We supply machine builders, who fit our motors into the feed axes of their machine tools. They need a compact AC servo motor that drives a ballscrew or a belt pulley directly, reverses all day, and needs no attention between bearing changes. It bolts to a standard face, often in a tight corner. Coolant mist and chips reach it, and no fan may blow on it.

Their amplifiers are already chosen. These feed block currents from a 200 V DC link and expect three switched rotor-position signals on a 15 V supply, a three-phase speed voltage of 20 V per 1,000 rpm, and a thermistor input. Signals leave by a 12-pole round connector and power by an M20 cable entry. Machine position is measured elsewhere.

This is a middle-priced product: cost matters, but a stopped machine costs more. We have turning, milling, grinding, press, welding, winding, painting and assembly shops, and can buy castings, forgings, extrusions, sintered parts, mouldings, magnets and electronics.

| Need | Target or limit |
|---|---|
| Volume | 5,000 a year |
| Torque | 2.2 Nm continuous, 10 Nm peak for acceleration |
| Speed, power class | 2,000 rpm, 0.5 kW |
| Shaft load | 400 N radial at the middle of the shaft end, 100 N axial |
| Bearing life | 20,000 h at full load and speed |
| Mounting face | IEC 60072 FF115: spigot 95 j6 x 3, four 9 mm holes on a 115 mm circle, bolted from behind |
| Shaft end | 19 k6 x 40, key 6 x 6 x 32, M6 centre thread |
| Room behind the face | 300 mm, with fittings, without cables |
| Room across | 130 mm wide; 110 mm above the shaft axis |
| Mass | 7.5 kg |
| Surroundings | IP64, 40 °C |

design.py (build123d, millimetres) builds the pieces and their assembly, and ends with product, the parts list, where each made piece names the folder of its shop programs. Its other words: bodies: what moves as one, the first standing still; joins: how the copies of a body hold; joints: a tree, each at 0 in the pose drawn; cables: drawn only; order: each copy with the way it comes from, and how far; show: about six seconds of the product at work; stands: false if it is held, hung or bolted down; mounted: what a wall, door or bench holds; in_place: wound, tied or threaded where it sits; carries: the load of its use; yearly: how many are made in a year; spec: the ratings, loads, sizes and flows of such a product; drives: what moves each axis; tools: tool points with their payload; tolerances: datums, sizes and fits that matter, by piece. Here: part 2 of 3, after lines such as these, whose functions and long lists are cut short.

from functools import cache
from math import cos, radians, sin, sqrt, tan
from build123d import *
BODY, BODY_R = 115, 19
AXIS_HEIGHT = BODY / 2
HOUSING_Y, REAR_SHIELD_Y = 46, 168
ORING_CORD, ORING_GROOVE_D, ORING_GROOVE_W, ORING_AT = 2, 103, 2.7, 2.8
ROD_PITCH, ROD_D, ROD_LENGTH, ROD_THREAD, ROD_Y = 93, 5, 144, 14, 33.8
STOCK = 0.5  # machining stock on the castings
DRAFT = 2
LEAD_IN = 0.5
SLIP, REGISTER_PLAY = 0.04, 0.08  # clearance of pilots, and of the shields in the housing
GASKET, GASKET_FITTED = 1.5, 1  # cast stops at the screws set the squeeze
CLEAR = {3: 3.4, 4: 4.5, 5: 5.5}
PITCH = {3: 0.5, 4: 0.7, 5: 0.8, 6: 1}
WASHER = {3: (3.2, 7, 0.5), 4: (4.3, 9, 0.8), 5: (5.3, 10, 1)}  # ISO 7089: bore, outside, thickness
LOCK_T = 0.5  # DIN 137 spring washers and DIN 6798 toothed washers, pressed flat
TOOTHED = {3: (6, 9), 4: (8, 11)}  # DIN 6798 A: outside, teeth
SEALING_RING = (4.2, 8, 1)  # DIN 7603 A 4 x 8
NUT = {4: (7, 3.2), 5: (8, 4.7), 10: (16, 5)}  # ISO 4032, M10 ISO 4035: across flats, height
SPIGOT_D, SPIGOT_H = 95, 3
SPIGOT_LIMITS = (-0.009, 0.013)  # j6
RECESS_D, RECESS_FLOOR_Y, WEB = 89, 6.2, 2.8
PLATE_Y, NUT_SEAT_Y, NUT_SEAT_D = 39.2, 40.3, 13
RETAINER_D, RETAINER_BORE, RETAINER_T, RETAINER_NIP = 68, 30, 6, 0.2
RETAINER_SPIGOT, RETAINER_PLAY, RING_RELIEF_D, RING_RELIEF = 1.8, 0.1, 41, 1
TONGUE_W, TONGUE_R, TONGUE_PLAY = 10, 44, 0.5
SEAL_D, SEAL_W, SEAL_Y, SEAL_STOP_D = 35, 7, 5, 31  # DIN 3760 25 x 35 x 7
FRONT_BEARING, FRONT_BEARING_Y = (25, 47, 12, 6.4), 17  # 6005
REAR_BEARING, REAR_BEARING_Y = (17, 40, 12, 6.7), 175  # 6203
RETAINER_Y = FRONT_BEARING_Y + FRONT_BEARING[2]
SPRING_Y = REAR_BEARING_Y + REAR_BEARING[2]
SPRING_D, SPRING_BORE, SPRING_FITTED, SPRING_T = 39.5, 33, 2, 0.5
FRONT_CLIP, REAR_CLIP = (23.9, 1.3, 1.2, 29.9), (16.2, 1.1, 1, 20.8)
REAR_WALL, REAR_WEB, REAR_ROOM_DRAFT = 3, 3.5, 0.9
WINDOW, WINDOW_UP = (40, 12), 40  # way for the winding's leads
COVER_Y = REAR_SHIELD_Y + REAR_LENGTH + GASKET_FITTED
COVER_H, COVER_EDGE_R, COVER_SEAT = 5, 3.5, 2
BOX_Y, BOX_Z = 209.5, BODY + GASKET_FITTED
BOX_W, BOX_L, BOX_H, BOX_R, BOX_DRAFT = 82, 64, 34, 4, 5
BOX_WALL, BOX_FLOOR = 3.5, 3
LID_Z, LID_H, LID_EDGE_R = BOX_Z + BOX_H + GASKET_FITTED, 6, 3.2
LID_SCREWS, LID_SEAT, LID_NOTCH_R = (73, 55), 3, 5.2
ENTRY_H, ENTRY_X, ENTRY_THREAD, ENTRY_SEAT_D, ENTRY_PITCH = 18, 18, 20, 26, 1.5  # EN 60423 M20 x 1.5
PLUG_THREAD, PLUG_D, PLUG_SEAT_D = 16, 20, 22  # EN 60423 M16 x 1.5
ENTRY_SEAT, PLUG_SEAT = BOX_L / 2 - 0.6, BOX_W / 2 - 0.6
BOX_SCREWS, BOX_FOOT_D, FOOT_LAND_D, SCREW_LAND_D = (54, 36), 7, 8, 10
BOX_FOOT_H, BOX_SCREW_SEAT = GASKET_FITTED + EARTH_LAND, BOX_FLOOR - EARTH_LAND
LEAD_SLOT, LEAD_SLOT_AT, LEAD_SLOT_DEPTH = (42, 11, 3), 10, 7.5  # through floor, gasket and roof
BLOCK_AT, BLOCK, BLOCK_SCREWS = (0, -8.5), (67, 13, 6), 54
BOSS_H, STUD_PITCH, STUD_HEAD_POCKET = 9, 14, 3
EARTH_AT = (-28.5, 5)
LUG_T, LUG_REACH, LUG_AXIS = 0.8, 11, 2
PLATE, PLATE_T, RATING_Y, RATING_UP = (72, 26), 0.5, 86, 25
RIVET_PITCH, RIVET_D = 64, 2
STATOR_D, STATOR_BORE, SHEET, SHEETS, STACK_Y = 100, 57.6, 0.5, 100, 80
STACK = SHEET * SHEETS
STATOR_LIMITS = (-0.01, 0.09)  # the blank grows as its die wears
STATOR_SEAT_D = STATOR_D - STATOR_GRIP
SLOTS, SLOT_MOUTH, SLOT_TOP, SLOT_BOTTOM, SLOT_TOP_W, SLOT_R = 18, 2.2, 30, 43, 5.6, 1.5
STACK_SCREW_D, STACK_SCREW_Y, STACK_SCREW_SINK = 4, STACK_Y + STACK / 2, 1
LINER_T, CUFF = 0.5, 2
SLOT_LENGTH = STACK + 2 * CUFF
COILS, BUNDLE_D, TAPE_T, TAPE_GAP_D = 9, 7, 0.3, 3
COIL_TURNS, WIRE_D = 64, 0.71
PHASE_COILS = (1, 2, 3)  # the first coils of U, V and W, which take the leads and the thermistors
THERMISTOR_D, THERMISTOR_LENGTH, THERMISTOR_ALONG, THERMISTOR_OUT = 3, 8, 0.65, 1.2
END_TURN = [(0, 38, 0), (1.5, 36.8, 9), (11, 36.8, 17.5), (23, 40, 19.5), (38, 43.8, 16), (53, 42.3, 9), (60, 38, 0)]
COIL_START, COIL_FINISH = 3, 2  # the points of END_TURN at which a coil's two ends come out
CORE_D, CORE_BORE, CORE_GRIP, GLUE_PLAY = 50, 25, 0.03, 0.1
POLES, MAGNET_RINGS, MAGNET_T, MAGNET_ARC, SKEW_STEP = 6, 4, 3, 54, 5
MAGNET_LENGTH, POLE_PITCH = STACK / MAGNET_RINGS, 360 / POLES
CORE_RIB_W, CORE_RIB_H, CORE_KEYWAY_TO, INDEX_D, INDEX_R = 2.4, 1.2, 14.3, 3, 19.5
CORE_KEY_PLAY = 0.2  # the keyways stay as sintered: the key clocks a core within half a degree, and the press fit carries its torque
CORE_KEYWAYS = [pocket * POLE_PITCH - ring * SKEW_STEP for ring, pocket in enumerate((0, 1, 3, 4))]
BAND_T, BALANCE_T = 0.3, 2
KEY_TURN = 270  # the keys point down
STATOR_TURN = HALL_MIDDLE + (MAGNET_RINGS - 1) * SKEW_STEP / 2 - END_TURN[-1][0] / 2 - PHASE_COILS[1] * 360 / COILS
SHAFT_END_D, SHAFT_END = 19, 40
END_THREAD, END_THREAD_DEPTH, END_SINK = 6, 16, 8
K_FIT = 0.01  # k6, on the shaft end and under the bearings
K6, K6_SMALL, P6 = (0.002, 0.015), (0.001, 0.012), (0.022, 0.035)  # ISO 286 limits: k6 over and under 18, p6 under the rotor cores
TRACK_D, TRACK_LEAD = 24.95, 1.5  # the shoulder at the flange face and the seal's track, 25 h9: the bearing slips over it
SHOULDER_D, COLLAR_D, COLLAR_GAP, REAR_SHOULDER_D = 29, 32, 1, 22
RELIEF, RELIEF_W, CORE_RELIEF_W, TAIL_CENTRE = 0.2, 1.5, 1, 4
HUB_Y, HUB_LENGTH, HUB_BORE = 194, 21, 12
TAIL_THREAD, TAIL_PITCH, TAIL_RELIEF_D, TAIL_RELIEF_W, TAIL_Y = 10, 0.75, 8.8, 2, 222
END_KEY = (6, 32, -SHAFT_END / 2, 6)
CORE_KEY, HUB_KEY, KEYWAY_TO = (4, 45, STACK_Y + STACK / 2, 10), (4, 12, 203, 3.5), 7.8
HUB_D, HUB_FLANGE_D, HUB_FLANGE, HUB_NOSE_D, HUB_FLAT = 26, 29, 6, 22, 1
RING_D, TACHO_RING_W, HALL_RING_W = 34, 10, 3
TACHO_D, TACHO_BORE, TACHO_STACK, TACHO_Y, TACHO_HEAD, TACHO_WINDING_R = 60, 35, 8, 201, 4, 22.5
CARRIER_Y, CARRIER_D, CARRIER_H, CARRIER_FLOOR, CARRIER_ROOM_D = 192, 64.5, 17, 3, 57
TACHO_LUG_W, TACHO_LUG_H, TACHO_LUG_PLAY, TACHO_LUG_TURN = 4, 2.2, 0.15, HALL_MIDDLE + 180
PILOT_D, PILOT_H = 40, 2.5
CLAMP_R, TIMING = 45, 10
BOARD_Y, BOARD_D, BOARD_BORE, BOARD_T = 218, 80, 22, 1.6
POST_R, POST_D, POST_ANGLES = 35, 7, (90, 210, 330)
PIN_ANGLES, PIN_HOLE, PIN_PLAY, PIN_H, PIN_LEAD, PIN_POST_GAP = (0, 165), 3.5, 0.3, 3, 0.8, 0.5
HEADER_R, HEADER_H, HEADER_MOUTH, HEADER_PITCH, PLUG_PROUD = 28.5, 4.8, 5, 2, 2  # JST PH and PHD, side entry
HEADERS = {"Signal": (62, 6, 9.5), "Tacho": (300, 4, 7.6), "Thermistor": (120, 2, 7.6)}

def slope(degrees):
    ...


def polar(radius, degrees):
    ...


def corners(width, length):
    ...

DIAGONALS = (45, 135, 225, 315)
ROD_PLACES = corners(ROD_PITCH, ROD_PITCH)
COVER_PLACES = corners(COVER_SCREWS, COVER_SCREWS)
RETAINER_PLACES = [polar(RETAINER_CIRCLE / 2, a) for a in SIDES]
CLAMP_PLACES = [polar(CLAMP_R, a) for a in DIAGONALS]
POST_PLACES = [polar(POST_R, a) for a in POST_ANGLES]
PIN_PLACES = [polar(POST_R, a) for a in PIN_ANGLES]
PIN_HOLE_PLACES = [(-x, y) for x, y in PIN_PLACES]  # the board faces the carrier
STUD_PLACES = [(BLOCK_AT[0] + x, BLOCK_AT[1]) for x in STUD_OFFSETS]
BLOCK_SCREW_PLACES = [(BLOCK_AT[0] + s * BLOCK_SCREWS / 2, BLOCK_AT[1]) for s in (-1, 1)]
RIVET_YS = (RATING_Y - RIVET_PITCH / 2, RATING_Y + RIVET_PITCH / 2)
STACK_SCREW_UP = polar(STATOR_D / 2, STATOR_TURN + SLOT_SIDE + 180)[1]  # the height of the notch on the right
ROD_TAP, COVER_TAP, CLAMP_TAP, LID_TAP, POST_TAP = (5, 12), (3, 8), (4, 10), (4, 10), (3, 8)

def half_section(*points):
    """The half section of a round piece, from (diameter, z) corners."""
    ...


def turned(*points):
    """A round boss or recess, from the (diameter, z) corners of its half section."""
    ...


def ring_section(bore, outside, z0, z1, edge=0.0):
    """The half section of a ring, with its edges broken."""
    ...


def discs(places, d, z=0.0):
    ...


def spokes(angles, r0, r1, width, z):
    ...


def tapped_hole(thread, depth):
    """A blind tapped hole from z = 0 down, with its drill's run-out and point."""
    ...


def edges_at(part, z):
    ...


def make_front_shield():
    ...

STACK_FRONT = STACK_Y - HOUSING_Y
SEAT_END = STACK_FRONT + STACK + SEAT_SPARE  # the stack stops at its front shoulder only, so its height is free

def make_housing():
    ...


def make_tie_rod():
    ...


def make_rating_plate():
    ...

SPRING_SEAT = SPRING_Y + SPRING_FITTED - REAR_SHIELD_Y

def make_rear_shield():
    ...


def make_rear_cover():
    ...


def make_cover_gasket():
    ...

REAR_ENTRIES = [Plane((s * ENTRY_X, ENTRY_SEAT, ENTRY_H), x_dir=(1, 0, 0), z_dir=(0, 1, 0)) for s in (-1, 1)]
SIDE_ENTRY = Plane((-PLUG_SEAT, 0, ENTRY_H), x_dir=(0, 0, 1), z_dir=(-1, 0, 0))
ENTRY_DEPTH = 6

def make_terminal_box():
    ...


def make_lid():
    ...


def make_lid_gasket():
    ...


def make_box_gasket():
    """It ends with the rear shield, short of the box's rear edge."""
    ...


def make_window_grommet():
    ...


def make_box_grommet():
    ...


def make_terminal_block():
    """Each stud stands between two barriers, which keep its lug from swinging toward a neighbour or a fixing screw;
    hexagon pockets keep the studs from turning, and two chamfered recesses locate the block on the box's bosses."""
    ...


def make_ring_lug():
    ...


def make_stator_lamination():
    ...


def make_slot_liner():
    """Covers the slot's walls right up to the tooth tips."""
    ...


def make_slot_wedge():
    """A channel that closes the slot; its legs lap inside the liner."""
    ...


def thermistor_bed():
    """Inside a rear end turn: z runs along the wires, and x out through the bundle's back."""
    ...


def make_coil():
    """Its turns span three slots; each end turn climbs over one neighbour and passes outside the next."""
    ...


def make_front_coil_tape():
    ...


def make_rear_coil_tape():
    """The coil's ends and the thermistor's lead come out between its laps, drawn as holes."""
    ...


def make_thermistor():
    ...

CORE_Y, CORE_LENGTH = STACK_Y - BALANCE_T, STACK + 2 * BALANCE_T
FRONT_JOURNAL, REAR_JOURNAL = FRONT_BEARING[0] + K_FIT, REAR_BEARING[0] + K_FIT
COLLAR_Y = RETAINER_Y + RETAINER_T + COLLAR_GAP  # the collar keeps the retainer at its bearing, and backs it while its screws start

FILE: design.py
SHAFT_STEPS = [
    (SHAFT_END_D + K_FIT, -SHAFT_END, 0),
    (TRACK_D, 0, FRONT_BEARING_Y),
    (FRONT_JOURNAL, FRONT_BEARING_Y, RETAINER_Y),
    (SHOULDER_D, RETAINER_Y, COLLAR_Y),
    (COLLAR_D, COLLAR_Y, CORE_Y),
    (CORE_BORE + CORE_GRIP, CORE_Y, CORE_Y + CORE_LENGTH),
    (REAR_SHOULDER_D, CORE_Y + CORE_LENGTH, REAR_BEARING_Y),
    (REAR_JOURNAL, REAR_BEARING_Y, HUB_Y),
    (HUB_BORE - SLIP / 2, HUB_Y, HUB_Y + HUB_LENGTH - TAIL_RELIEF_W),
    (TAIL_THREAD, HUB_Y + HUB_LENGTH - TAIL_RELIEF_W, TAIL_Y),
]
# Its grooves: diameter, from, width. Two circlips, five grinding reliefs and the thread's run-out
SHAFT_GROOVES = [
    (FRONT_CLIP[0], FRONT_BEARING_Y - FRONT_CLIP[1], FRONT_CLIP[1]),
    (REAR_CLIP[0], SPRING_Y, REAR_CLIP[1]),
    *[(round(d) - 2 * RELIEF, z1 - RELIEF_W, RELIEF_W) for d, z0, z1 in (SHAFT_STEPS[0], SHAFT_STEPS[2])],
    (CORE_BORE - 2 * RELIEF, CORE_Y, CORE_RELIEF_W),
    *[(round(d) - 2 * RELIEF, z0, RELIEF_W) for d, z0, z1 in SHAFT_STEPS[7:9]],
    (TAIL_RELIEF_D, SHAFT_STEPS[-1][1], TAIL_RELIEF_W),
]
SHAFT_KEYS = (END_KEY, CORE_KEY, HUB_KEY)


def stepped_profile(steps, stock=None, cones=None):
    """The (diameter, z) corners of a stepped shaft, with a lead-in at every outer edge.
    stock gives steps that are left larger for grinding, and cones those that begin with a longer lead-in."""
    points, sizes = [], [0, *(step[0] for step in steps), 0]
    for k, ((d, z0, z1), before, after) in enumerate(zip(steps, sizes, sizes[2:])):
        rise, fall = (LEAD_IN if d - other > 5.5 else min(0.3, (d - other) / 2) for other in (before, after))
        more, run = (stock or {}).get(k, 0), (cones or {}).get(k, rise)
        points += [(d - 2 * rise, z0), (d + more, z0 + run * (1 + more / 2 / rise))] if d > before else [(d + more, z0)]
        points += [(d + more, z1 - fall - more / 2), (d - 2 * fall, z1)] if d > after else [(d + more, z1)]
    return points


def shaft_profile(stock=None):
    """Long cones lead the seal's lip on to its track, and the bearing on to its seat."""
    return [*dict.fromkeys((round(d, 3), round(z, 3)) for d, z in stepped_profile(SHAFT_STEPS, stock, {1: TRACK_LEAD, 2: LEAD_IN}))]


def make_shaft():
    with BuildPart() as shaft:
        revolve(half_section((0, END_SINK / 2 / slope(30) - SHAFT_END), (END_SINK, -SHAFT_END), *shaft_profile(),
                             (TAIL_CENTRE, TAIL_Y), (0, TAIL_Y - TAIL_CENTRE / 2 / slope(30))), Axis.Z)
        for d, z, width in SHAFT_GROOVES:
            revolve(ring_section(d, 2 * COLLAR_D, z, z + width), Axis.Z, mode=Mode.SUBTRACT)
        with Locations(Location((0, 0, -SHAFT_END), (180, 0, 0))):
            add(tapped_hole(END_THREAD, END_THREAD_DEPTH), mode=Mode.SUBTRACT)
        for width, length, z, floor in SHAFT_KEYS:
            with BuildSketch(Plane.XZ.offset(-floor)):
                with Locations((0, z)):
                    SlotOverall(length, width, rotation=90)
            extrude(amount=-width, mode=Mode.SUBTRACT)
    return shaft.part


def rotor_core_section(bore=CORE_BORE):
    with BuildSketch() as section:
        Circle((CORE_D - GLUE_PLAY) / 2)
        with PolarLocations(CORE_D / 2, POLES, POLE_PITCH / 2):
            RectangleRounded(2 * CORE_RIB_H, CORE_RIB_W, 0.5)
        Circle(bore / 2, mode=Mode.SUBTRACT)
        add(spokes(CORE_KEYWAYS, 0, CORE_KEYWAY_TO, CORE_KEY[0] + CORE_KEY_PLAY, 0), mode=Mode.SUBTRACT)
        with Locations((INDEX_R, 0)):
            Circle(INDEX_D / 2, mode=Mode.SUBTRACT)
    return section.sketch


def rotor_core(bore):
    """The iron under one ring of magnets. Six ribs space them, over a glue line; the index hole marks the first keyway."""
    with BuildPart() as core:
        extrude(rotor_core_section(bore), MAGNET_LENGTH)
        for z, way in ((0, 1), (MAGNET_LENGTH, -1)):
            revolve(half_section((0, z), (CORE_BORE + 2 * LEAD_IN, z), (CORE_BORE, z + way * LEAD_IN), (0, z + way * LEAD_IN)), Axis.Z, mode=Mode.SUBTRACT)
    return core.part


def make_rotor_core():
    return rotor_core(CORE_BORE)


def plain_ring(bore, outside, width, edge=0.0):
    with BuildPart() as ring:
        revolve(ring_section(bore, outside, 0, width, edge), Axis.Z)
    return ring.part


def make_balancing_plate():
    return plain_ring(CORE_BORE + GLUE_PLAY, CORE_D + 2 * MAGNET_T, BALANCE_T)


def make_rotor_band():
    return plain_ring(CORE_D + 2 * MAGNET_T, CORE_D + 2 * (MAGNET_T + BAND_T), CORE_LENGTH)


def make_magnet():
    with BuildPart() as magnet:
        revolve(ring_section(CORE_D, CORE_D + 2 * MAGNET_T, 0, MAGNET_LENGTH), Axis.Z, MAGNET_ARC)
    return magnet.part


def retainer_outline():
    with BuildSketch() as outline:
        Circle(RETAINER_D / 2)
        Rectangle(TONGUE_W, TONGUE_R, align=(Align.CENTER, Align.MAX))
        fillet(outline.vertices().filter_by(lambda v: v.Y < -1), RETAINER_T / 2)
    return outline.sketch


RETAINER_SPIGOT_PROFILE = [(FRONT_BEARING[1] - RETAINER_PLAY - 0.6, 0), (FRONT_BEARING[1] - RETAINER_PLAY, 0.3), (FRONT_BEARING[1] - RETAINER_PLAY, RETAINER_SPIGOT)]
RETAINER_RELIEF_PROFILE = [(RING_RELIEF_D, 0), (RING_RELIEF_D, RING_RELIEF)]


def make_bearing_retainer():
    """Its spigot centres it in the bearing's seat and bears on the outer ring only; its tongue lines its holes up with the screws."""
    with BuildPart() as retainer:
        extrude(retainer_outline(), RETAINER_T)
        revolve(half_section(*RETAINER_SPIGOT_PROFILE, (BODY, RETAINER_SPIGOT), (BODY, 0)), Axis.Z, mode=Mode.SUBTRACT)
        revolve(half_section((0, 0), *RETAINER_RELIEF_PROFILE, (0, RING_RELIEF)), Axis.Z, mode=Mode.SUBTRACT)
        Hole(RETAINER_BORE / 2)
        with Locations(*RETAINER_PLACES):
            Hole(4 / 2)
    return retainer.part


def ball_circle(bearing):
    return (bearing[0] + bearing[1]) / 2


def make_inner_ring(bearing):
    """With its raceway, and the eight balls and cage that go round with it."""
    bore, _, width, ball = bearing
    with BuildPart() as ring:
        revolve(ring_section(bore, ball_circle(bearing) - 0.6 * ball, 0, width, 0.3), Axis.Z)
        with Locations((0, 0, width / 2)):
            Torus(ball_circle(bearing) / 2 + 0.15, ball / 2 + 0.05, mode=Mode.SUBTRACT)
            with PolarLocations(ball_circle(bearing) / 2, 8):
                Sphere(ball / 2)
        revolve(ring_section(ball_circle(bearing) - 2, ball_circle(bearing) + 2, width / 2 - 0.5, width / 2 + 0.5), Axis.Z)
    return ring.part


def make_outer_ring(bearing):
    """With its raceway and two shields."""
    _, outside, width, ball = bearing
    with BuildPart() as ring:
        revolve(ring_section(ball_circle(bearing) + 0.6 * ball, outside, 0, width, 0.3), Axis.Z)
        with Locations((0, 0, width / 2)):
            Torus(ball_circle(bearing) / 2, ball / 2 + 0.04, mode=Mode.SUBTRACT)
        for z in (0.5, width - 1):
            revolve(ring_section(ball_circle(bearing) - 0.5 * ball, outside - 2, z, z + 0.5), Axis.Z)
    return ring.part


def make_circlip(sizes):
    groove, _, thickness, outside = sizes
    with BuildPart() as clip:
        with BuildSketch():
            Circle(outside / 2)
            with Locations((0, groove / 2 + 2)):
                RectangleRounded(9, 4.6, 1.5)
                with GridLocations(5.2, 0, 2, 1):
                    Circle(0.9, mode=Mode.SUBTRACT)
            Circle(groove / 2, mode=Mode.SUBTRACT)
            Rectangle(1.6, outside, align=(Align.CENTER, Align.MIN), mode=Mode.SUBTRACT)
        extrude(amount=thickness)
    return clip.part


def make_wave_spring():
    """Three waves, drawn at the fitted height."""
    rise = (SPRING_FITTED - SPRING_T) / 2
    with BuildPart() as spring:
        rims = [Edge.make_spline([(*polar(d / 2, a), rise * (1 - cos(radians(3 * a)))) for a in range(0, 360, 10)], periodic=True) for d in (SPRING_BORE, SPRING_D)]
        add(Solid.extrude(Face.make_surface_from_curves(*rims), (0, 0, SPRING_T)))
    return spring.part


def make_shaft_seal():
    """The lip is drawn 0.2 into the track that it presses on."""
    with BuildPart() as seal:
        revolve(half_section((TRACK_D + 1, 0), (SEAL_D, 0), (SEAL_D, SEAL_W - LEAD_IN), (SEAL_D - LEAD_IN, SEAL_W), (SEAL_D - 3, SEAL_W), (SEAL_D - 3, 1.5), (TRACK_D + 3, 1.5),
                             (TRACK_D + 3, SEAL_W - 1), (TRACK_D + 1, SEAL_W - 1), (TRACK_D - 0.4, SEAL_W - 2), (TRACK_D + 1, 2)), Axis.Z)
    return seal.part


def make_o_ring():
    with BuildPart() as ring:
        Torus((ORING_GROOVE_D + ORING_CORD) / 2, ORING_CORD / 2)
    return ring.part


# Feedback unit

HUB_PROFILE = stepped_profile([(HUB_FLANGE_D, 0, HUB_FLANGE), (HUB_D, HUB_FLANGE, HUB_LENGTH - HALL_RING_W), (HUB_NOSE_D, HUB_LENGTH - HALL_RING_W, HUB_LENGTH)])


HUB_FLATS = [(HUB_D / 2 - HUB_FLAT, HUB_FLANGE), (HUB_NOSE_D / 2 - HUB_FLAT, HUB_LENGTH - HALL_RING_W)]  # from the axis, from the front


def make_feedback_hub():
    """A flat on each seat, opposite the keyway, clocks its magnet ring."""
    with BuildPart() as hub:
        revolve(half_section((HUB_BORE, LEAD_IN), (HUB_BORE + 2 * LEAD_IN, 0), *HUB_PROFILE, (HUB_BORE + 2 * LEAD_IN, HUB_LENGTH), (HUB_BORE, HUB_LENGTH - LEAD_IN)), Axis.Z)
        Box(KEYWAY_TO, HUB_KEY[0], HUB_LENGTH, align=(Align.MIN, Align.CENTER, Align.MIN), mode=Mode.SUBTRACT)
        with Locations(*[(-flat, 0, z) for flat, z in HUB_FLATS]):
            Box(HUB_D, HUB_D, HUB_LENGTH, align=(Align.MAX, Align.CENTER, Align.MIN), mode=Mode.SUBTRACT)
    return hub.part


def magnet_ring(seat, width):
    """Six poles, with the middle of a south pole on the bore's flat."""
    with BuildPart() as ring:
        with BuildSketch() as bore:
            Circle((seat + GLUE_PLAY) / 2)
            with Locations((HUB_FLAT - (seat + SLIP) / 2, 0)):
                Rectangle(seat, seat, align=(Align.MAX, Align.CENTER), mode=Mode.SUBTRACT)
        extrude(discs([(0, 0)], RING_D), width)
        extrude(bore.sketch, width, mode=Mode.SUBTRACT)
        chamfer(edges_at(ring, 0) + edges_at(ring, width), 0.3)
    return ring.part


def make_tacho_magnet():
    return magnet_ring(HUB_D, TACHO_RING_W)


def make_position_magnet():
    return magnet_ring(HUB_NOSE_D, HALL_RING_W)


def make_key(sizes):
    width, length = sizes[:2]
    with BuildPart() as key:
        with BuildSketch():
            SlotOverall(length, width, rotation=90)
        extrude(amount=width)
    return key.part


POST_H, TACHO_SEAT = BOARD_Y - CARRIER_Y, TACHO_Y - CARRIER_Y
CARRIER_SEAT_PROFILE = [(TACHO_D + SLIP + 2 * LEAD_IN, CARRIER_H), (TACHO_D + SLIP, CARRIER_H - LEAD_IN), (TACHO_D + SLIP, TACHO_SEAT)]


def board_pin():
    """A drafted pin with a pointed end, from the top of its post; the board's seat is at z = 0."""
    root = PIN_HOLE - PIN_PLAY
    end = root - 2 * (PIN_POST_GAP + PIN_H - PIN_LEAD) * slope(DRAFT)
    return turned((0, -PIN_POST_GAP), (root, -PIN_POST_GAP), (end, PIN_H - PIN_LEAD), (end - 2 * PIN_LEAD, PIN_H), (0, PIN_H))


@cache
def feedback_carrier_casting():
    with BuildPart() as carrier:
        # Floor with four slotted ears, by which it turns for timing
        with BuildSketch():
            Circle(POST_R + POST_D / 2 + 1.5)
            with PolarLocations(CLAMP_R - 4, 4, DIAGONALS[0]):
                RectangleRounded(19, 20, 5)
        extrude(amount=CARRIER_FLOOR, taper=2 * DRAFT)
        with BuildSketch(Plane.XY.offset(CARRIER_FLOOR)):
            with PolarLocations(CLAMP_R, 4, DIAGONALS[0]):
                SlotCenterToCenter(CLAMP_R * radians(TIMING), CLEAR[4] + 0.5, rotation=90)
        extrude(amount=-CARRIER_FLOOR, taper=2 * DRAFT, mode=Mode.SUBTRACT)
        # Cup, board posts and locating pins
        extrude(discs([(0, 0)], CARRIER_D, CARRIER_H), 1 - CARRIER_H, taper=-DRAFT)
        for places, height in ((POST_PLACES, POST_H), (PIN_PLACES, POST_H - PIN_POST_GAP)):
            extrude(discs(places, POST_D, height), 1 - height, taper=-1.2)
        with Locations(*[(x, y, POST_H) for x, y in PIN_PLACES]):
            add(board_pin())
        revolve(half_section((0, 0), (PILOT_D + 2 * LEAD_IN, 0), (PILOT_D - 2 * STOCK, LEAD_IN + STOCK), (PILOT_D - 3 * STOCK, CARRIER_FLOOR), (CARRIER_ROOM_D - 1, CARRIER_FLOOR),
                             (CARRIER_ROOM_D, TACHO_SEAT + STOCK), (TACHO_D - 3 * STOCK, TACHO_SEAT + STOCK), (TACHO_D - STOCK, CARRIER_H), (0, CARRIER_H)), Axis.Z, mode=Mode.SUBTRACT)
        # The notch for the tachogenerator's lug, which puts its three phases in line with the Hall switches
        notch = spokes([TACHO_LUG_TURN], CARRIER_ROOM_D / 2 - 2, CARRIER_D / 2 + 2, TACHO_LUG_W + TACHO_LUG_PLAY, TACHO_SEAT - STOCK)
        extrude(notch, CARRIER_H, taper=-DRAFT - 1, mode=Mode.SUBTRACT)
    return carrier.part


def make_feedback_carrier():
    with BuildPart() as carrier:
        add(feedback_carrier_casting())
        revolve(half_section((0, CARRIER_H), *CARRIER_SEAT_PROFILE, (PILOT_D, TACHO_SEAT), (PILOT_D, 0), (0, 0)), Axis.Z, mode=Mode.SUBTRACT)
        with Locations(*[(x, y, POST_H) for x, y in POST_PLACES]):
            add(tapped_hole(*POST_TAP), mode=Mode.SUBTRACT)
    return carrier.part


def tacho_slots():
    with BuildSketch() as sketch:
        with PolarLocations(TACHO_WINDING_R, SLOTS):
            SlotOverall(7, 4)
    return sketch.sketch


def make_tacho_core():
    """Its lug stands at the middle of a coil of phase V."""
    with BuildPart() as core:
        revolve(ring_section(TACHO_BORE, TACHO_D, 0, TACHO_STACK), Axis.Z)
        extrude(spokes([TACHO_LUG_TURN], TACHO_D / 2 - 1, TACHO_D / 2 + TACHO_LUG_H, TACHO_LUG_W, 0), TACHO_STACK)
        extrude(tacho_slots(), TACHO_STACK, mode=Mode.SUBTRACT)
        extrude(spokes(range(0, 360, 360 // SLOTS), TACHO_BORE / 2 - 1, TACHO_WINDING_R, 1.2, 0), TACHO_STACK, mode=Mode.SUBTRACT)
    return core.part


def make_tacho_winding():
    with BuildPart() as winding:
        extrude(tacho_slots(), TACHO_STACK)
        for z in (-TACHO_HEAD, TACHO_STACK):
            revolve(ring_section(2 * TACHO_WINDING_R - 9, 2 * TACHO_WINDING_R + 9, z, z + TACHO_HEAD, 0.8), Axis.Z)
    return winding.part


def make_header(name):
    """A shrouded header on the board, open toward +X, with a notch that keys its plug."""
    _, poles, depth = HEADERS[name]
    width = HEADER_PITCH * (poles + 1)
    with BuildPart() as header:
        Box(depth, width, HEADER_H, align=(Align.MIN, Align.CENTER, Align.MIN))
        with Locations((depth - HEADER_MOUTH, 0, HEADER_H / 2)):
            Box(depth, width - 1.2, HEADER_H - 1.2, align=(Align.MIN, Align.CENTER, Align.CENTER), mode=Mode.SUBTRACT)
            Box(depth, 3, HEADER_H, align=(Align.MIN, Align.CENTER, Align.MIN), mode=Mode.SUBTRACT)
    return header.part


def make_board_plug(name):
    _, poles, depth = HEADERS[name]
    length = HEADER_MOUTH + PLUG_PROUD
    with BuildPart() as plug:
        with Locations((depth - HEADER_MOUTH, 0, HEADER_H / 2)):
            Box(length, HEADER_PITCH * (poles + 1) - 1.2, HEADER_H - 1.2, align=(Align.MIN, Align.CENTER, Align.CENTER))
            Box(length, 2.8, HEADER_H / 2, align=(Align.MIN, Align.CENTER, Align.MIN))
    return plug.part


def make_sensor_board():
    """Its parts face forward, with the Hall switches opposite the position magnet."""
    with BuildPart() as board:
        with BuildSketch():
            Circle(BOARD_D / 2)
            Circle(BOARD_BORE / 2, mode=Mode.SUBTRACT)
            with Locations(*POST_PLACES):
                Circle(WASHER[3][0] / 2, mode=Mode.SUBTRACT)
            with Locations(*PIN_HOLE_PLACES):
                Circle(PIN_HOLE / 2, mode=Mode.SUBTRACT)
        extrude(amount=BOARD_T)
    return board.part


# Cable fittings and fasteners


def hexagon(flats, z0, z1):
    """A hexagon with its corners turned off at both ends."""
    with BuildPart() as prism:
        with BuildSketch(Plane.XY.offset(z0)):
            RegularPolygon(flats / 2, 6, major_radius=False)
        extrude(amount=z1 - z0)
        edge = flats * 0.12 * slope(30)
        revolve(half_section((0, z0), (flats * 0.96, z0), (flats * 1.2, z0 + edge), (flats * 1.2, z1 - edge), (flats * 0.96, z1), (0, z1)), Axis.Z, mode=Mode.INTERSECT)
    return prism.part


def make_cable_gland():
    with BuildPart() as gland:
        revolve(half_section((0, -6), (ENTRY_THREAD, -6), (ENTRY_THREAD, 22), (23, 22), (22, 26), (18, 28), (0, 28)), Axis.Z)
        revolve(ring_section(0, 24, 0, 1), Axis.Z)
        add(hexagon(24, 1, 6))
        add(hexagon(24, 12, 24))
        Hole(6.5)
    return gland.part


def make_signal_socket():
    with BuildPart() as socket:
        revolve(half_section((0, -6), (ENTRY_THREAD, -6), (ENTRY_THREAD, 0), (25, 0), (25, 1), (20, 1), (20, 9), (23, 10), (23, 21), (20, 22), (20, 29), (19, 30),
                             (17.5, 30), (17.5, 16), (0, 16)), Axis.Z)
        add(hexagon(25, 1, 6))
        extrude(discs([polar(6.5, 40 * k) for k in range(9)] + [polar(2.5, 120 * k) for k in range(3)], 1, 16), 8)
    return socket.part


def make_blanking_plug():
    with BuildPart() as plug:
        revolve(half_section((0, -5), (PLUG_THREAD, -5), (PLUG_THREAD, 0), (PLUG_D, 0), (PLUG_D, 4), (0, 4)), Axis.Z)
        fillet(edges_at(plug, 4).filter_by(GeomType.CIRCLE), 1.2)
        with Locations((0, 0, 4)):
            Box(11, 1.8, 4, mode=Mode.SUBTRACT)
    return plug.part


def shank_section(d, length):
    return half_section((0, 0), (d, 0), (d, 0.12 * d - length), (0.77 * d, -length), (0, -length))


def make_slotted_screw(length):
    """ISO 1207 M4."""
    with BuildPart() as screw:
        revolve(ring_section(0, 7, 0, 2.6), Axis.Z)
        fillet(edges_at(screw, 2.6).filter_by(GeomType.CIRCLE), 0.6)
        with Locations((0, 0, 2.6)):
            Box(8, 1.2, 2.4, mode=Mode.SUBTRACT)
        revolve(shank_section(4, length), Axis.Z)
    return screw.part


def make_stack_screw():
    """ISO 4028 M4 x 8, with a dog point."""
    with BuildPart() as screw:
        revolve(half_section((0, 0), (3.2, 0), (STACK_SCREW_D, -0.4), (STACK_SCREW_D, -5.5), (3, -6), (2.5, -6), (2.5, -8), (0, -8)), Axis.Z)
        with BuildSketch():
            RegularPolygon(1, 6, major_radius=False)
        extrude(amount=-2.5, mode=Mode.SUBTRACT)
    return screw.part


def make_cap_screw(length):
    """ISO 4762 M4."""
    with BuildPart() as screw:
        revolve(half_section((0, 0), (7, 0), (7, 3.6), (6.3, 4), (0, 4)), Axis.Z)
        with BuildSketch(Plane.XY.offset(4)):
            RegularPolygon(1.5, 6, major_radius=False)
        extrude(amount=-2.2, mode=Mode.SUBTRACT)
        revolve(shank_section(4, length), Axis.Z)
    return screw.part


def make_pan_screw(length):
    """ISO 7045 M3."""
    with BuildPart() as screw:
        revolve(half_section((0, 0), (5.6, 0), (5.6, 1.1), (4.8, 2), (3.2, 2.4), (0, 2.4)), Axis.Z)
        extrude(spokes((0, 90), -1.4, 1.4, 0.6, 2.4), -1.4, mode=Mode.SUBTRACT)
        revolve(shank_section(3, length), Axis.Z)
    return screw.part


def make_terminal_stud():
    """ISO 4017 M4 x 16."""
    with BuildPart() as stud:
        add(hexagon(NUT[4][0], 0, 2.8))
        revolve(shank_section(4, 16), Axis.Z)
    return stud.part


def make_drive_rivet():
    """ISO 8746 2 x 4."""
    with BuildPart() as rivet:
        revolve(ring_section(0, 3.7, 0, 1.3), Axis.Z)
        fillet(edges_at(rivet, 1.3).filter_by(GeomType.CIRCLE), 1.2)
        revolve(shank_section(RIVET_D, 4), Axis.Z)
    return rivet.part


def make_nut(d):
    with BuildPart() as nut:
        add(hexagon(NUT[d][0], 0, NUT[d][1]))
        Hole(d / 2)
    return nut.part


def make_washer(d):
    return plain_ring(*WASHER[d])


def make_spring_washer(d):
    return plain_ring(*WASHER[d][:2], LOCK_T)


def make_toothed_washer(d):
    outside, teeth = TOOTHED[d]
    with BuildPart() as washer:
        with BuildSketch():
            Circle(outside / 2)
            Circle(WASHER[d][0] / 2, mode=Mode.SUBTRACT)
            with PolarLocations(outside / 2, teeth):
                Rectangle(outside / 4, 0.4, mode=Mode.SUBTRACT)
        extrude(amount=LOCK_T)
    return washer.part


def make_sealing_ring():
    return plain_ring(*SEALING_RING)

def on_axis(y, turn=0.0, at=(0, 0), flip=False):
    """A round piece with its own z = 0 this far behind the flange face; flipped, its Z points forward."""
    return Plane((0, y, AXIS_HEIGHT), x_dir=(-1, 0, 0), z_dir=(0, 1, 0)).location * Pos(*at) * Rot(0, 180 * flip, 0) * Rot(0, 0, turn)


def in_box(at=(0, 0), z=0.0, turn=0.0):
    return Location((at[0], BOX_Y + at[1], BOX_Z + z), (0, 0, turn))


def on_board(name):
    """A header's place on the board's front side, its mouth outward."""
    return on_axis(BOARD_Y, HEADERS[name][0], flip=True) * Pos(HEADER_R, 0, 0)


def key_place(sizes):
    return on_axis(sizes[2], KEY_TURN) * Plane((sizes[3], 0, 0), x_dir=(0, 1, 0), z_dir=(1, 0, 0)).location


def coil_place(k):
    return on_axis(STACK_Y - CUFF, STATOR_TURN + k * 360 / COILS)


def thermistor_place(k):
    return coil_place(k) * thermistor_bed().location


# Cable ways

FORWARD, REARWARD, UP, DOWN, LEFT, RIGHT = [0, -1, 0], [0, 1, 0], [0, 0, 1], [0, 0, -1], [-1, 0, 0], [1, 0, 0]
LEAD_UP, LEAD_BEND, LINK_HEIGHT, STAR_LIFT = 45, 9, SLOT_LENGTH + 24.5, 1.5
# The lacing goes round two end turns where they cross, and at the rear round the links too: radius, height above the cuff
LACING_TURN = 10
FRONT_LACING = [(41, 4.6), (46.3, 7), (47.9, 12), (43.5, 18.5), (37, 22.4), (32.3, 18.5), (33, 11.5)]
REAR_LACING = [(41, 4.6), (46.3, 7), (47.9, 12.5), (44.5, 22.5), (39, 26.8), (32, 27), (29.3, 23), (33, 11.5)]


def via(point, way):
    return ["stator", [round(v, 2) for v in point], [round(v, 3) for v in way]]


def via_on(place, point, way):
    """A cable's point and direction, given in the frame of a placed piece."""
    start = (place * Pos(*point)).position
    return via(start, (place * Pos(*point) * Pos(*way)).position - start)


def outward(degrees):
    """The product's direction of a radius that has this angle on a round piece."""
    return [-cos(radians(degrees)), 0, sin(radians(degrees))]


def coil_end(k, knot, way):
    """Where a wire leaves the back of coil k."""
    angle, radius, height = END_TURN[knot]
    return via_on(coil_place(k) * Rot(0, 0, angle), (radius, 0, SLOT_LENGTH + height + BUNDLE_D / 2), way)


def link(first, second, end, radii, lift=0):
    """A sleeved wire from the finish of one coil to this end of another, on a spiral behind the end turns."""
    angle = END_TURN[COIL_FINISH][0]
    span = (first - second) % COILS * 360 / COILS + angle - END_TURN[end][0]
    count = max(round(span / 25), 2)
    return [coil_end(first, COIL_FINISH, (-0.6, -1, 1)),
            *[via_on(coil_place(first) * Rot(0, 0, angle - span * n / count), (radii[0] + (radii[1] - radii[0]) * n / count, 0, LINK_HEIGHT + lift), (0.1, -1, 0)) for n in range(1, count)],
            coil_end(second, end, (0, -1, -1 - lift))]


def lacing(k, loop, z, way):
    """One stitch of the lacing, at the crossing beside coil k's first slot."""
    points = [Vector(r, 0, z + way * h) for r, h in loop]
    return [via_on(coil_place(k) * Rot(0, 0, LACING_TURN), tuple(points[n]), tuple((points[(n + 1) % len(points)] - points[n - 1]).normalized())) for n in (*range(len(points)), 0)]


def thermistor_end(k, lean):
    return via_on(thermistor_place(k), (THERMISTOR_D / 2, 0, 0), lean)


def thermistor_link(first, second):
    """From one bead over the end turns to the next."""
    return [thermistor_end(first, (1, 0, 0.3)), via_on(coil_place(second) * Rot(0, 0, END_TURN[COIL_START][0]), (45, 0, LINK_HEIGHT - 1), (0, 1, 0)), thermistor_end(second, (-1, 0, 0.3))]


def plug_end(name):
    return Vector(HEADERS[name][2] + PLUG_PROUD, 0, HEADER_H / 2)


def into_box(window_x, slot_x):
    """Through the rear shield's window, over the feedback unit and up through the floor of the box."""
    y, z = BOX_Y + BLOCK_AT[1] + LUG_REACH + LEAD_BEND, AXIS_HEIGHT + LEAD_UP
    return [via((window_x, REAR_SHIELD_Y + REAR_WEB / 2, AXIS_HEIGHT + WINDOW_UP - 2), REARWARD), via((slot_x, CARRIER_Y + 5, z), REARWARD),
            via((slot_x, y - LEAD_BEND, z), REARWARD), via((slot_x, y, z + LEAD_BEND), UP)]


LUG_Z = BOSS_H + BLOCK[2] + NUT[4][1]


def phase_lead(stud):
    (x, y), z = STUD_PLACES[stud], LUG_Z + LUG_AXIS
    return [coil_end(PHASE_COILS[stud], COIL_START, (0, 2 - 2 * stud, 1)), *into_box(x, 0.8 * x), via_on(in_box(), (x, y + LUG_REACH + LEAD_BEND, z - LEAD_BEND), UP), via_on(in_box(), (x, y + LUG_REACH, z), FORWARD)]


SOCKET_PINS = via_on(in_box(), (ENTRY_X, ENTRY_SEAT - ENTRY_DEPTH, ENTRY_H), REARWARD)
# The magnets: ring, and the angle of the middle. Even poles are north outward
NORTH_PLACES, SOUTH_PLACES = ([(ring, KEY_TURN + ring * SKEW_STEP + pole * POLE_PITCH) for ring in range(MAGNET_RINGS) for pole in range(first, POLES, 2)] for first in (0, 1))
SLOT_TURNS = [STATOR_TURN + k * 360 / SLOTS for k in range(SLOTS)]

if __name__ == "__main__":
    lamination, liner, wedge, coil, magnet = make_stator_lamination(), make_slot_liner(), make_slot_wedge(), make_coil(), make_magnet()
    balancing_plate, o_ring, tie_rod, rivet = make_balancing_plate(), make_o_ring(), make_tie_rod(), make_drive_rivet()
    washer, rod_washer, nut, rod_nut, stud, lug = make_washer(4), make_washer(5), make_nut(4), make_nut(5), make_terminal_stud(), make_ring_lug()
    lid_screw, retainer_screw, cap_screw = make_slotted_screw(12), make_slotted_screw(30), make_cap_screw(12)
    front_tape, rear_tape, thermistor, core = make_front_coil_tape(), make_rear_coil_tape(), make_thermistor(), make_rotor_core()
    pan_screw, block_screw, small_toothed, toothed = make_pan_screw(8), make_pan_screw(12), make_toothed_washer(3), make_toothed_washer(4)
    small_lock, lock, sealing_ring = make_spring_washer(3), make_spring_washer(4), make_sealing_ring()
    under = WASHER[4][2]
    right_side = Plane((BODY / 2, RATING_Y, AXIS_HEIGHT + RATING_UP), x_dir=(0, 1, 0), z_dir=(1, 0, 0)).location
    lid_seat = LID_Z - BOX_Z + LID_SEAT
    assembly = Compound(children=[
        on_axis(HOUSING_Y) * make_housing(),  # Housing-1
        on_axis(0) * make_front_shield(),  # Front shield-1
        on_axis(REAR_SHIELD_Y) * make_rear_shield(),  # Rear shield-1
        on_axis(REAR_SHIELD_Y + REAR_WEB, at=(0, WINDOW_UP)) * make_window_grommet(),  # Window grommet-1
        *[on_axis(y) * o_ring for y in (HOUSING_Y + ORING_AT, REAR_SHIELD_Y - ORING_AT)],  # O-ring
        *[on_axis(ROD_Y, at=p) * tie_rod for p in ROD_PLACES],  # Tie rod
        *[on_axis(NUT_SEAT_Y, at=p, flip=True) * rod_washer for p in ROD_PLACES],  # Rod washer
        *[on_axis(NUT_SEAT_Y - WASHER[5][2], at=p, flip=True) * rod_nut for p in ROD_PLACES],  # Rod nut
        right_side * make_rating_plate(),  # Rating plate-1
        *[right_side * Pos(y - RATING_Y, 0, PLATE_T) * rivet for y in RIVET_YS],  # Drive rivet
        right_side * Pos(STACK_SCREW_Y - RATING_Y, STACK_SCREW_UP - RATING_UP, -STACK_SCREW_SINK) * make_stack_screw(),  # Stack screw-1
        *[on_axis(STACK_Y + k * SHEET, STATOR_TURN) * lamination for k in range(SHEETS)],  # Stator lamination
        *[on_axis(STACK_Y - CUFF, turn) * liner for turn in SLOT_TURNS],  # Slot liner
        *[on_axis(STACK_Y - CUFF, turn) * wedge for turn in SLOT_TURNS],  # Slot wedge
        *[coil_place(k) * coil for k in range(COILS)],  # Stator coil
        *[thermistor_place(k) * thermistor for k in PHASE_COILS],  # Thermistor
        *[coil_place(k) * front_tape for k in range(COILS)],  # Front coil tape
        *[coil_place(k) * rear_tape for k in range(COILS)],  # Rear coil tape
        on_axis(0, KEY_TURN - 90) * make_shaft(),  # Shaft-1
        key_place(END_KEY) * make_key(END_KEY),  # Shaft end key-1
        key_place(CORE_KEY) * make_key(CORE_KEY),  # Core key-1
        *[on_axis(STACK_Y + ring * MAGNET_LENGTH, KEY_TURN - keyway) * core for ring, keyway in enumerate(CORE_KEYWAYS)],  # Rotor core
        *[on_axis(y) * balancing_plate for y in (CORE_Y, STACK_Y + STACK)],  # Balancing plate
        *[on_axis(STACK_Y + ring * MAGNET_LENGTH, turn - MAGNET_ARC / 2) * magnet for ring, turn in NORTH_PLACES],  # Rotor magnet north
        *[on_axis(STACK_Y + ring * MAGNET_LENGTH, turn - MAGNET_ARC / 2) * magnet for ring, turn in SOUTH_PLACES],  # Rotor magnet south
        on_axis(CORE_Y) * make_rotor_band(),  # Rotor band-1
        on_axis(FRONT_BEARING_Y) * make_inner_ring(FRONT_BEARING),  # Front bearing inner ring-1
        on_axis(FRONT_BEARING_Y) * make_outer_ring(FRONT_BEARING),  # Front bearing outer ring-1
        on_axis(FRONT_BEARING_Y - FRONT_CLIP[2]) * make_circlip(FRONT_CLIP),  # Front circlip-1
        on_axis(RETAINER_Y) * make_bearing_retainer(),  # Bearing retainer-1
        *[on_axis(RECESS_FLOOR_Y, at=p, flip=True) * sealing_ring for p in RETAINER_PLACES],  # Sealing ring
        *[on_axis(RECESS_FLOOR_Y - SEALING_RING[2], at=p, flip=True) * retainer_screw for p in RETAINER_PLACES],  # Retainer screw
        on_axis(SEAL_Y) * make_shaft_seal(),  # Shaft seal-1
        on_axis(REAR_BEARING_Y) * make_inner_ring(REAR_BEARING),  # Rear bearing inner ring-1
        on_axis(REAR_BEARING_Y) * make_outer_ring(REAR_BEARING),  # Rear bearing outer ring-1
        on_axis(SPRING_Y) * make_circlip(REAR_CLIP),  # Rear circlip-1
        on_axis(SPRING_Y) * make_wave_spring(),  # Wave spring-1
        key_place(HUB_KEY) * make_key(HUB_KEY),  # Key-1
        on_axis(HUB_Y, KEY_TURN) * make_feedback_hub(),  # Feedback hub-1
        on_axis(HUB_Y + HUB_FLANGE, KEY_TURN) * make_tacho_magnet(),  # Tacho magnet-1
        on_axis(HUB_Y + HUB_LENGTH - HALL_RING_W, KEY_TURN) * make_position_magnet(),  # Position magnet-1
        on_axis(HUB_Y + HUB_LENGTH) * make_nut(TAIL_THREAD),  # Hub nut-1
        on_axis(CARRIER_Y) * make_feedback_carrier(),  # Feedback carrier-1
        *[on_axis(CARRIER_Y + CARRIER_FLOOR, at=p) * washer for p in CLAMP_PLACES],  # Carrier washer
        *[on_axis(CARRIER_Y + CARRIER_FLOOR + under, at=p) * lock for p in CLAMP_PLACES],  # Carrier spring washer
        *[on_axis(CARRIER_Y + CARRIER_FLOOR + under + LOCK_T, at=p) * cap_screw for p in CLAMP_PLACES],  # Carrier screw
        on_axis(TACHO_Y) * make_tacho_core(),  # Tacho core-1
        on_axis(TACHO_Y) * make_tacho_winding(),  # Tacho winding-1
        on_axis(BOARD_Y + BOARD_T, flip=True) * make_sensor_board(),  # Sensor board-1
        *[on_axis(BOARD_Y + BOARD_T, at=p) * small_lock for p in POST_PLACES],  # Board spring washer
        *[on_axis(BOARD_Y + BOARD_T + LOCK_T, at=p) * pan_screw for p in POST_PLACES],  # Board screw
        on_board("Signal") * make_header("Signal"),  # Signal header-1
        on_board("Signal") * make_board_plug("Signal"),  # Signal plug-1
        on_board("Tacho") * make_header("Tacho"),  # Tacho header-1
        on_board("Tacho") * make_board_plug("Tacho"),  # Tacho plug-1
        on_board("Thermistor") * make_header("Thermistor"),  # Thermistor header-1
        on_board("Thermistor") * make_board_plug("Thermistor"),  # Thermistor plug-1
        on_axis(COVER_Y - (GASKET + GASKET_FITTED) / 2) * make_cover_gasket(),  # Cover gasket-1
        on_axis(COVER_Y) * make_rear_cover(),  # Rear cover-1
        *[on_axis(COVER_Y + COVER_SEAT, at=p) * small_toothed for p in COVER_PLACES],  # Cover toothed washer
        *[on_axis(COVER_Y + COVER_SEAT + LOCK_T, at=p) * pan_screw for p in COVER_PLACES],  # Cover screw
        in_box(z=-(GASKET + GASKET_FITTED) / 2) * make_box_gasket(),  # Box gasket-1
        in_box() * make_terminal_box(),  # Terminal box-1
        *[in_box(p, BOX_SCREW_SEAT) * toothed for p in corners(*BOX_SCREWS)],  # Box toothed washer
        *[in_box(p, BOX_SCREW_SEAT + LOCK_T) * cap_screw for p in corners(*BOX_SCREWS)],  # Box screw
        in_box((0, LEAD_SLOT_AT), BOX_FLOOR) * make_box_grommet(),  # Box grommet-1
        in_box(BLOCK_AT, BOSS_H) * make_terminal_block(),  # Terminal block-1
        *[in_box(p, BOSS_H + BLOCK[2]) * small_lock for p in BLOCK_SCREW_PLACES],  # Block spring washer
        *[in_box(p, BOSS_H + BLOCK[2] + LOCK_T) * block_screw for p in BLOCK_SCREW_PLACES],  # Block screw
        *[in_box(p, BOSS_H + STUD_HEAD_POCKET) * Rot(180, 0, 0) * stud for p in STUD_PLACES],  # Terminal stud
        *[in_box(p, z) * nut for z in (BOSS_H + BLOCK[2], LUG_Z + LUG_T + under + LOCK_T) for p in STUD_PLACES],  # Terminal nut
        *[in_box(p, LUG_Z) * lug for p in STUD_PLACES],  # Ring lug
        *[in_box(p, LUG_Z + LUG_T) * washer for p in STUD_PLACES],  # Terminal washer
        *[in_box(p, LUG_Z + LUG_T + under) * lock for p in STUD_PLACES],  # Terminal spring washer
        in_box(EARTH_AT, BOSS_H) * washer,  # Earth washer-1
        in_box(EARTH_AT, BOSS_H + under) * lock,  # Earth spring washer-1
        in_box(EARTH_AT, BOSS_H + under + LOCK_T) * make_slotted_screw(8),  # Earth screw-1
        in_box() * REAR_ENTRIES[0].location * make_cable_gland(),  # Cable gland-1
        in_box() * REAR_ENTRIES[1].location * make_signal_socket(),  # Signal socket-1
        in_box() * SIDE_ENTRY.location * make_blanking_plug(),  # Blanking plug-1
        in_box(z=BOX_H + (GASKET_FITTED - GASKET) / 2) * make_lid_gasket(),  # Lid gasket-1
        in_box(z=LID_Z - BOX_Z) * make_lid(),  # Lid-1
        *[in_box(p, lid_seat) * toothed for p in corners(*LID_SCREWS)],  # Lid toothed washer
        *[in_box(p, lid_seat + LOCK_T, turn) * lid_screw for p, turn in zip(corners(*LID_SCREWS), (45, 55, 105, 55))],  # Lid screw
    ])


def copies(name, last, first=1):
    return [f"{name}-{k}" for k in range(first, last + 1)]


def put(names, way, travel):
    return {"put": [names] if isinstance(names, str) else names, "from": way, "travel": travel}


def plug_in(name):
    return {"put": [f"{name} plug-1"], "path": [[10 * v for v in outward(180 - HEADERS[name][0])], [0, 30, 0]]}


def thread(male, d, start, end, pitch=None):
    return {"male": male, "d": d, "pitch": pitch or PITCH[d], "from": list(start), "to": list(end)}


def fit(d, start, end, size):
    """A round face about the piece's own axis, with its ISO band or its limits about the size as drawn."""
    return {"at": [d / 2, 0, (start + end) / 2], "d": d, "size": size}


def shaft_fit(step, limits):
    d = SHAFT_STEPS[step][0]
    return fit(*SHAFT_STEPS[step], [round(round(d) + limit - d, 3) for limit in limits])


def made(folder, material, finish, **more):
    return {"folder": folder, "material": material, "finish": finish, **more}


def bought(name, material, finish, grams, **more):
    return {"bought": name, "material": material, "finish": finish, "grams": grams, **more}


def slotted_screw(length, finish):
    return bought(f"ISO 1207 slotted cheese head screw M4 x {length}", "steel", finish, 0.7 + 0.08 * length, threads=[thread(True, 4, (0, 0, 0), (0, 0, -length))])


def parallel_key(sizes):
    width, length = sizes[:2]
    return bought(f"parallel key DIN 6885 A {width} x {width} x {length}", "steel C45", "steel", round(0.0075 * width * width * length, 1))


def toothed_washer(d, finish):
    return bought(f"serrated lock washer DIN 6798 A {WASHER[d][0]}", "spring steel", finish, 0.1)


def entry_thread(d, length):
    return [thread(True, d, (0, 0, 0), (0, 0, -length), ENTRY_PITCH)]


GREY = "#5b6066 paint"  # outside screws, nuts and the plug come bare, and take their grey from the finished motor's top coat
LAMINATIONS, CORES = copies("Stator lamination", SHEETS), copies("Rotor core", MAGNET_RINGS)
MAGNETS = dict(zip(copies("Rotor magnet north", len(NORTH_PLACES)) + copies("Rotor magnet south", len(SOUTH_PLACES)), NORTH_PLACES + SOUTH_PLACES))
THERMISTORS, TAPES = copies("Thermistor", len(PHASE_COILS)), copies("Front coil tape", COILS) + copies("Rear coil tape", COILS)
LINERS, WEDGES, WINDING = copies("Slot liner", SLOTS), copies("Slot wedge", SLOTS), copies("Stator coil", COILS)
COIL_IN_SLOT = [WINDING[(k - 3 * (k % 2)) // 2 % COILS] for k in range(SLOTS)]
SHAFT_MIDDLE = [0, -SHAFT_END / 2, AXIS_HEIGHT]

product = {
    "name": "Brushless AC servo motor, 115 mm frame, 2.2 Nm",
    "yearly": 5000,
    "pieces": {
        "Housing": made("housing", "aluminium 6063-T6", GREY),
        "Front shield": made("front_shield", "aluminium A380", GREY),
        "Rear shield": made("rear_shield", "aluminium A380", GREY, threads=[thread(False, ROD_D, (x, y, 0), (x, y, ROD_TAP[1])) for x, y in ROD_PLACES]),
        "Rear cover": made("rear_cover", "aluminium A380", GREY),
        "Terminal box": made("terminal_box", "aluminium A380", GREY),
        "Lid": made("lid", "aluminium A380", GREY),
        "Tie rod": made("tie_rod", "alloy steel 42CrMo4", "zinc steel", threads=[thread(True, ROD_D, (0, 0, z), (0, 0, z + ROD_THREAD)) for z in (0, ROD_LENGTH - ROD_THREAD)]),
        "Rating plate": made("rating_plate", "aluminium 5052-H32", "aluminium"),
        "Stator lamination": made("stator_lamination", "electrical steel M400-50A", "steel"),  # insulated on both sides
        "Slot liner": made("slot_liner", "PET", "#efe9d5 plastic"),
        "Slot wedge": made("slot_wedge", "PET", "#d8c58c plastic"),
        "Shaft": made("shaft", "steel C45", "steel"),
        "Rotor core": made("rotor_core", "sintered steel", "steel"),  # soft magnetic iron with 0.45% phosphorus
        "Balancing plate": made("balancing_plate", "brass C260", "brass"),
        "Bearing retainer": made("bearing_retainer", "mild steel S235", "zinc steel"),
        "Feedback hub": made("feedback_hub", "free-cutting steel 11SMnPb30", "blackened steel"),
        "Feedback carrier": made("feedback_carrier", "aluminium A380", "aluminium"),
        "Sensor board": made("sensor_board", "FR4", "green plastic"),
        "Terminal block": made("terminal_block", "bakelite", "#4a2a1c plastic"),
        # The gaskets' foam is closed-cell silicone sponge, good for 200 C
        "Cover gasket": made("cover_gasket", "foam", "#4b5056 rubber"),
        "Box gasket": made("box_gasket", "foam", "#4b5056 rubber"),
        "Lid gasket": made("lid_gasket", "foam", "#4b5056 rubber"),
        "Window grommet": made("window_grommet", "silicone", "black rubber"),
        "Box grommet": made("box_grommet", "silicone", "black rubber"),
        "Stator coil": bought(f"enamelled copper winding wire {WIRE_D} mm, class F, {COIL_TURNS} turns", "copper", "copper", 55),  # only the wire is bought
        **{f"{end} coil tape": bought("glass insulating tape 0.15 x 10, class F, half lapped", "glass fibre", "#efe9d5 plastic", 0.7) for end in ("Front", "Rear")},
        "Thermistor": bought("bead of a triple PTC thermistor DIN 44082, 145 C", "epoxy", "blue plastic", 0.5),
        **{f"Rotor magnet {pole}": bought(f"SmCo5 arc magnet R25 x 3 x 12.5, 54 degrees, 0.9 T, {pole} outward", "samarium cobalt", "steel", 7.8) for pole in ("north", "south")},
        "Rotor band": bought("glass banding tape in epoxy, 0.3 mm", "glass fibre", "#d9d2a8 plastic", 5),
        "Front bearing inner ring": bought("deep groove ball bearing 6005-2Z C3, 25 x 47 x 12", "steel", "steel", 39),
        "Front bearing outer ring": bought("deep groove ball bearing 6005-2Z C3, 25 x 47 x 12", "steel", "steel", 41),
        "Rear bearing inner ring": bought("deep groove ball bearing 6203-2Z C3, 17 x 40 x 12", "steel", "steel", 31),
        "Rear bearing outer ring": bought("deep groove ball bearing 6203-2Z C3, 17 x 40 x 12", "steel", "steel", 36),
        "Front circlip": bought("circlip DIN 471 25 x 1.2", "spring steel", "blackened steel", 1.9, flexible=True),
        "Rear circlip": bought("circlip DIN 471 17 x 1", "spring steel", "blackened steel", 1, flexible=True),
        "Wave spring": bought("wave spring washer 39.5 x 33 x 0.5, free height 3.2, 85 N at 2", "spring steel", "blackened steel", 1.5, flexible=True),
        "Shaft seal": bought("lip seal DIN 3760 25 x 35 x 7 FKM, grease packed", "rubber FKM", "black rubber", 5),
        "O-ring": {"bought": f"ORING {ORING_GROOVE_D}x{ORING_CORD}"},
        "Shaft end key": parallel_key(END_KEY),
        "Core key": parallel_key(CORE_KEY),
        "Key": parallel_key(HUB_KEY),
        "Tacho magnet": bought("ring magnet 34 x 26 x 10 with a flat in its bore, six poles on the rim, south at the flat", "samarium cobalt", "steel", 31),
        "Position magnet": bought("plastic-bonded ring magnet 34 x 22 x 3 with a flat in its bore, six poles on both faces, south at the flat", "ferrite", "#303033 plastic", 6),
        "Tacho core": bought("wound stator of a three-phase tachogenerator, 60 x 35 x 8, 20 V per 1000 rpm", "steel", "steel", 85),
        "Tacho winding": bought("wound stator of a three-phase tachogenerator, 60 x 35 x 8, 20 V per 1000 rpm", "copper", "copper", 30),
        "Signal header": bought("JST PHD header S12B-PHDSS, 12 poles", "PA6", "white plastic", 0.6),
        "Signal plug": bought("JST PHD plug PHDR-12VS, 12 poles", "PA6", "white plastic", 0.5),
        "Tacho header": bought("JST PH header S4B-PH-K, 4 poles", "PA6", "white plastic", 0.3),
        "Tacho plug": bought("JST PH plug PHR-4, 4 poles", "PA6", "white plastic", 0.3),
        "Thermistor header": bought("JST PH header S2B-PH-K, 2 poles", "PA6", "white plastic", 0.2),
        "Thermistor plug": bought("JST PH plug PHR-2, 2 poles", "PA6", "white plastic", 0.2),
        "Ring lug": bought("crimp ring terminal M4, 1.5 mm2", "copper", "zinc steel", 0.7),
        "Cable gland": bought("cable gland M20 x 1.5 with sealing ring, IP68", "PA6", "#c4c6c9 plastic", 11, threads=entry_thread(ENTRY_THREAD, ENTRY_DEPTH)),
        "Signal socket": bought("round 12-pin panel connector with sealing ring, thread M20 x 1.5, IP67", "brass", "#c9c4a6 paint", 48,
                                threads=entry_thread(ENTRY_THREAD, ENTRY_DEPTH)),
        "Blanking plug": bought("slotted blanking plug M16 x 1.5 with sealing ring", "PA6", GREY, 3, threads=entry_thread(PLUG_THREAD, 5)),
        "Drive rivet": bought("ISO 8746 grooved drive rivet 2 x 4", "steel", "zinc steel", 0.2),
        "Stack screw": bought("ISO 4028 hexagon socket set screw with dog point M4 x 8", "steel", GREY, 0.5, threads=[thread(True, STACK_SCREW_D, (0, 0, 0), (0, 0, -6))]),
        "Rod nut": {"bought": "ISO4032 M5", "finish": GREY},
        "Rod washer": {"bought": "ISO7089 M5", "finish": GREY},
        "Hub nut": {"bought": "ISO4035 M10x0.75"},
        "Terminal stud": {"bought": "ISO4017 M4x16", "finish": "brass"},
        "Terminal nut": {"bought": "ISO4032 M4", "finish": "brass"},
        "Terminal washer": {"bought": "ISO7089 M4", "finish": "brass"},
        "Retainer screw": slotted_screw(30, "zinc steel"),
        "Sealing ring": bought("sealing washer DIN 7603 A 4 x 8 x 1", "aluminium", "aluminium", 0.1),
        "Carrier screw": {"bought": "ISO4762 M4x12"},
        "Carrier washer": {"bought": "ISO7089 M4"},
        "Board screw": {"bought": "ISO7045 M3x8"},
        "Box screw": {"bought": "ISO4762 M4x12"},
        "Block screw": {"bought": "ISO7045 M3x12"},
        "Earth screw": slotted_screw(8, "brass"),
        "Earth washer": {"bought": "ISO7089 M4", "finish": "brass"},
        "Cover screw": {"bought": "ISO7045 M3x8", "finish": GREY},
        "Cover toothed washer": toothed_washer(3, GREY),
        "Lid screw": slotted_screw(12, GREY),
        "Lid toothed washer": toothed_washer(4, GREY),
        "Box toothed washer": toothed_washer(4, "zinc steel"),
        **{f"{name} spring washer": {"bought": "DIN137 M4"} for name in ("Carrier", "Terminal", "Earth")},
        **{f"{name} spring washer": {"bought": "DIN137 M3"} for name in ("Board", "Block")},
    },
    "tolerances": {
        "Stator lamination": {"features": [fit(STATOR_D, 0, SHEET, list(STATOR_LIMITS))]},
        "Housing": {"features": [fit(STATOR_SEAT_D, STACK_FRONT, SEAT_END, "H7")]},
        "Shaft": {"datums": [[SHOULDER_D / 2 - 1, 0, RETAINER_Y], [(CORE_BORE + CORE_GRIP) / 2, 0, STACK_Y + STACK / 2]],
                  "features": [shaft_fit(0, K6), shaft_fit(2, K6), shaft_fit(5, P6), shaft_fit(7, K6_SMALL)]},
        "Rotor core": {"features": [fit(CORE_BORE, 0, MAGNET_LENGTH, "H6")]},
        "Front shield": {"features": [fit(SPIGOT_D, -SPIGOT_H, 0, list(SPIGOT_LIMITS)), fit(FRONT_BEARING[1], FRONT_BEARING_Y, RETAINER_Y, "H6")]},
        "Rear shield": {"features": [fit(REAR_BEARING[1], 0, SPRING_SEAT, "H6")]},
    },
    "bodies": {
        "stator": ["Housing-1"],
        "rotor": ["Shaft-1", *CORES, *copies("Balancing plate", 2), *MAGNETS, "Rotor band-1", "Front bearing inner ring-1", "Rear bearing inner ring-1",
                  "Front circlip-1", "Rear circlip-1", "Shaft end key-1", "Core key-1", "Key-1", "Feedback hub-1", "Tacho magnet-1", "Position magnet-1", "Hub nut-1"],
    },
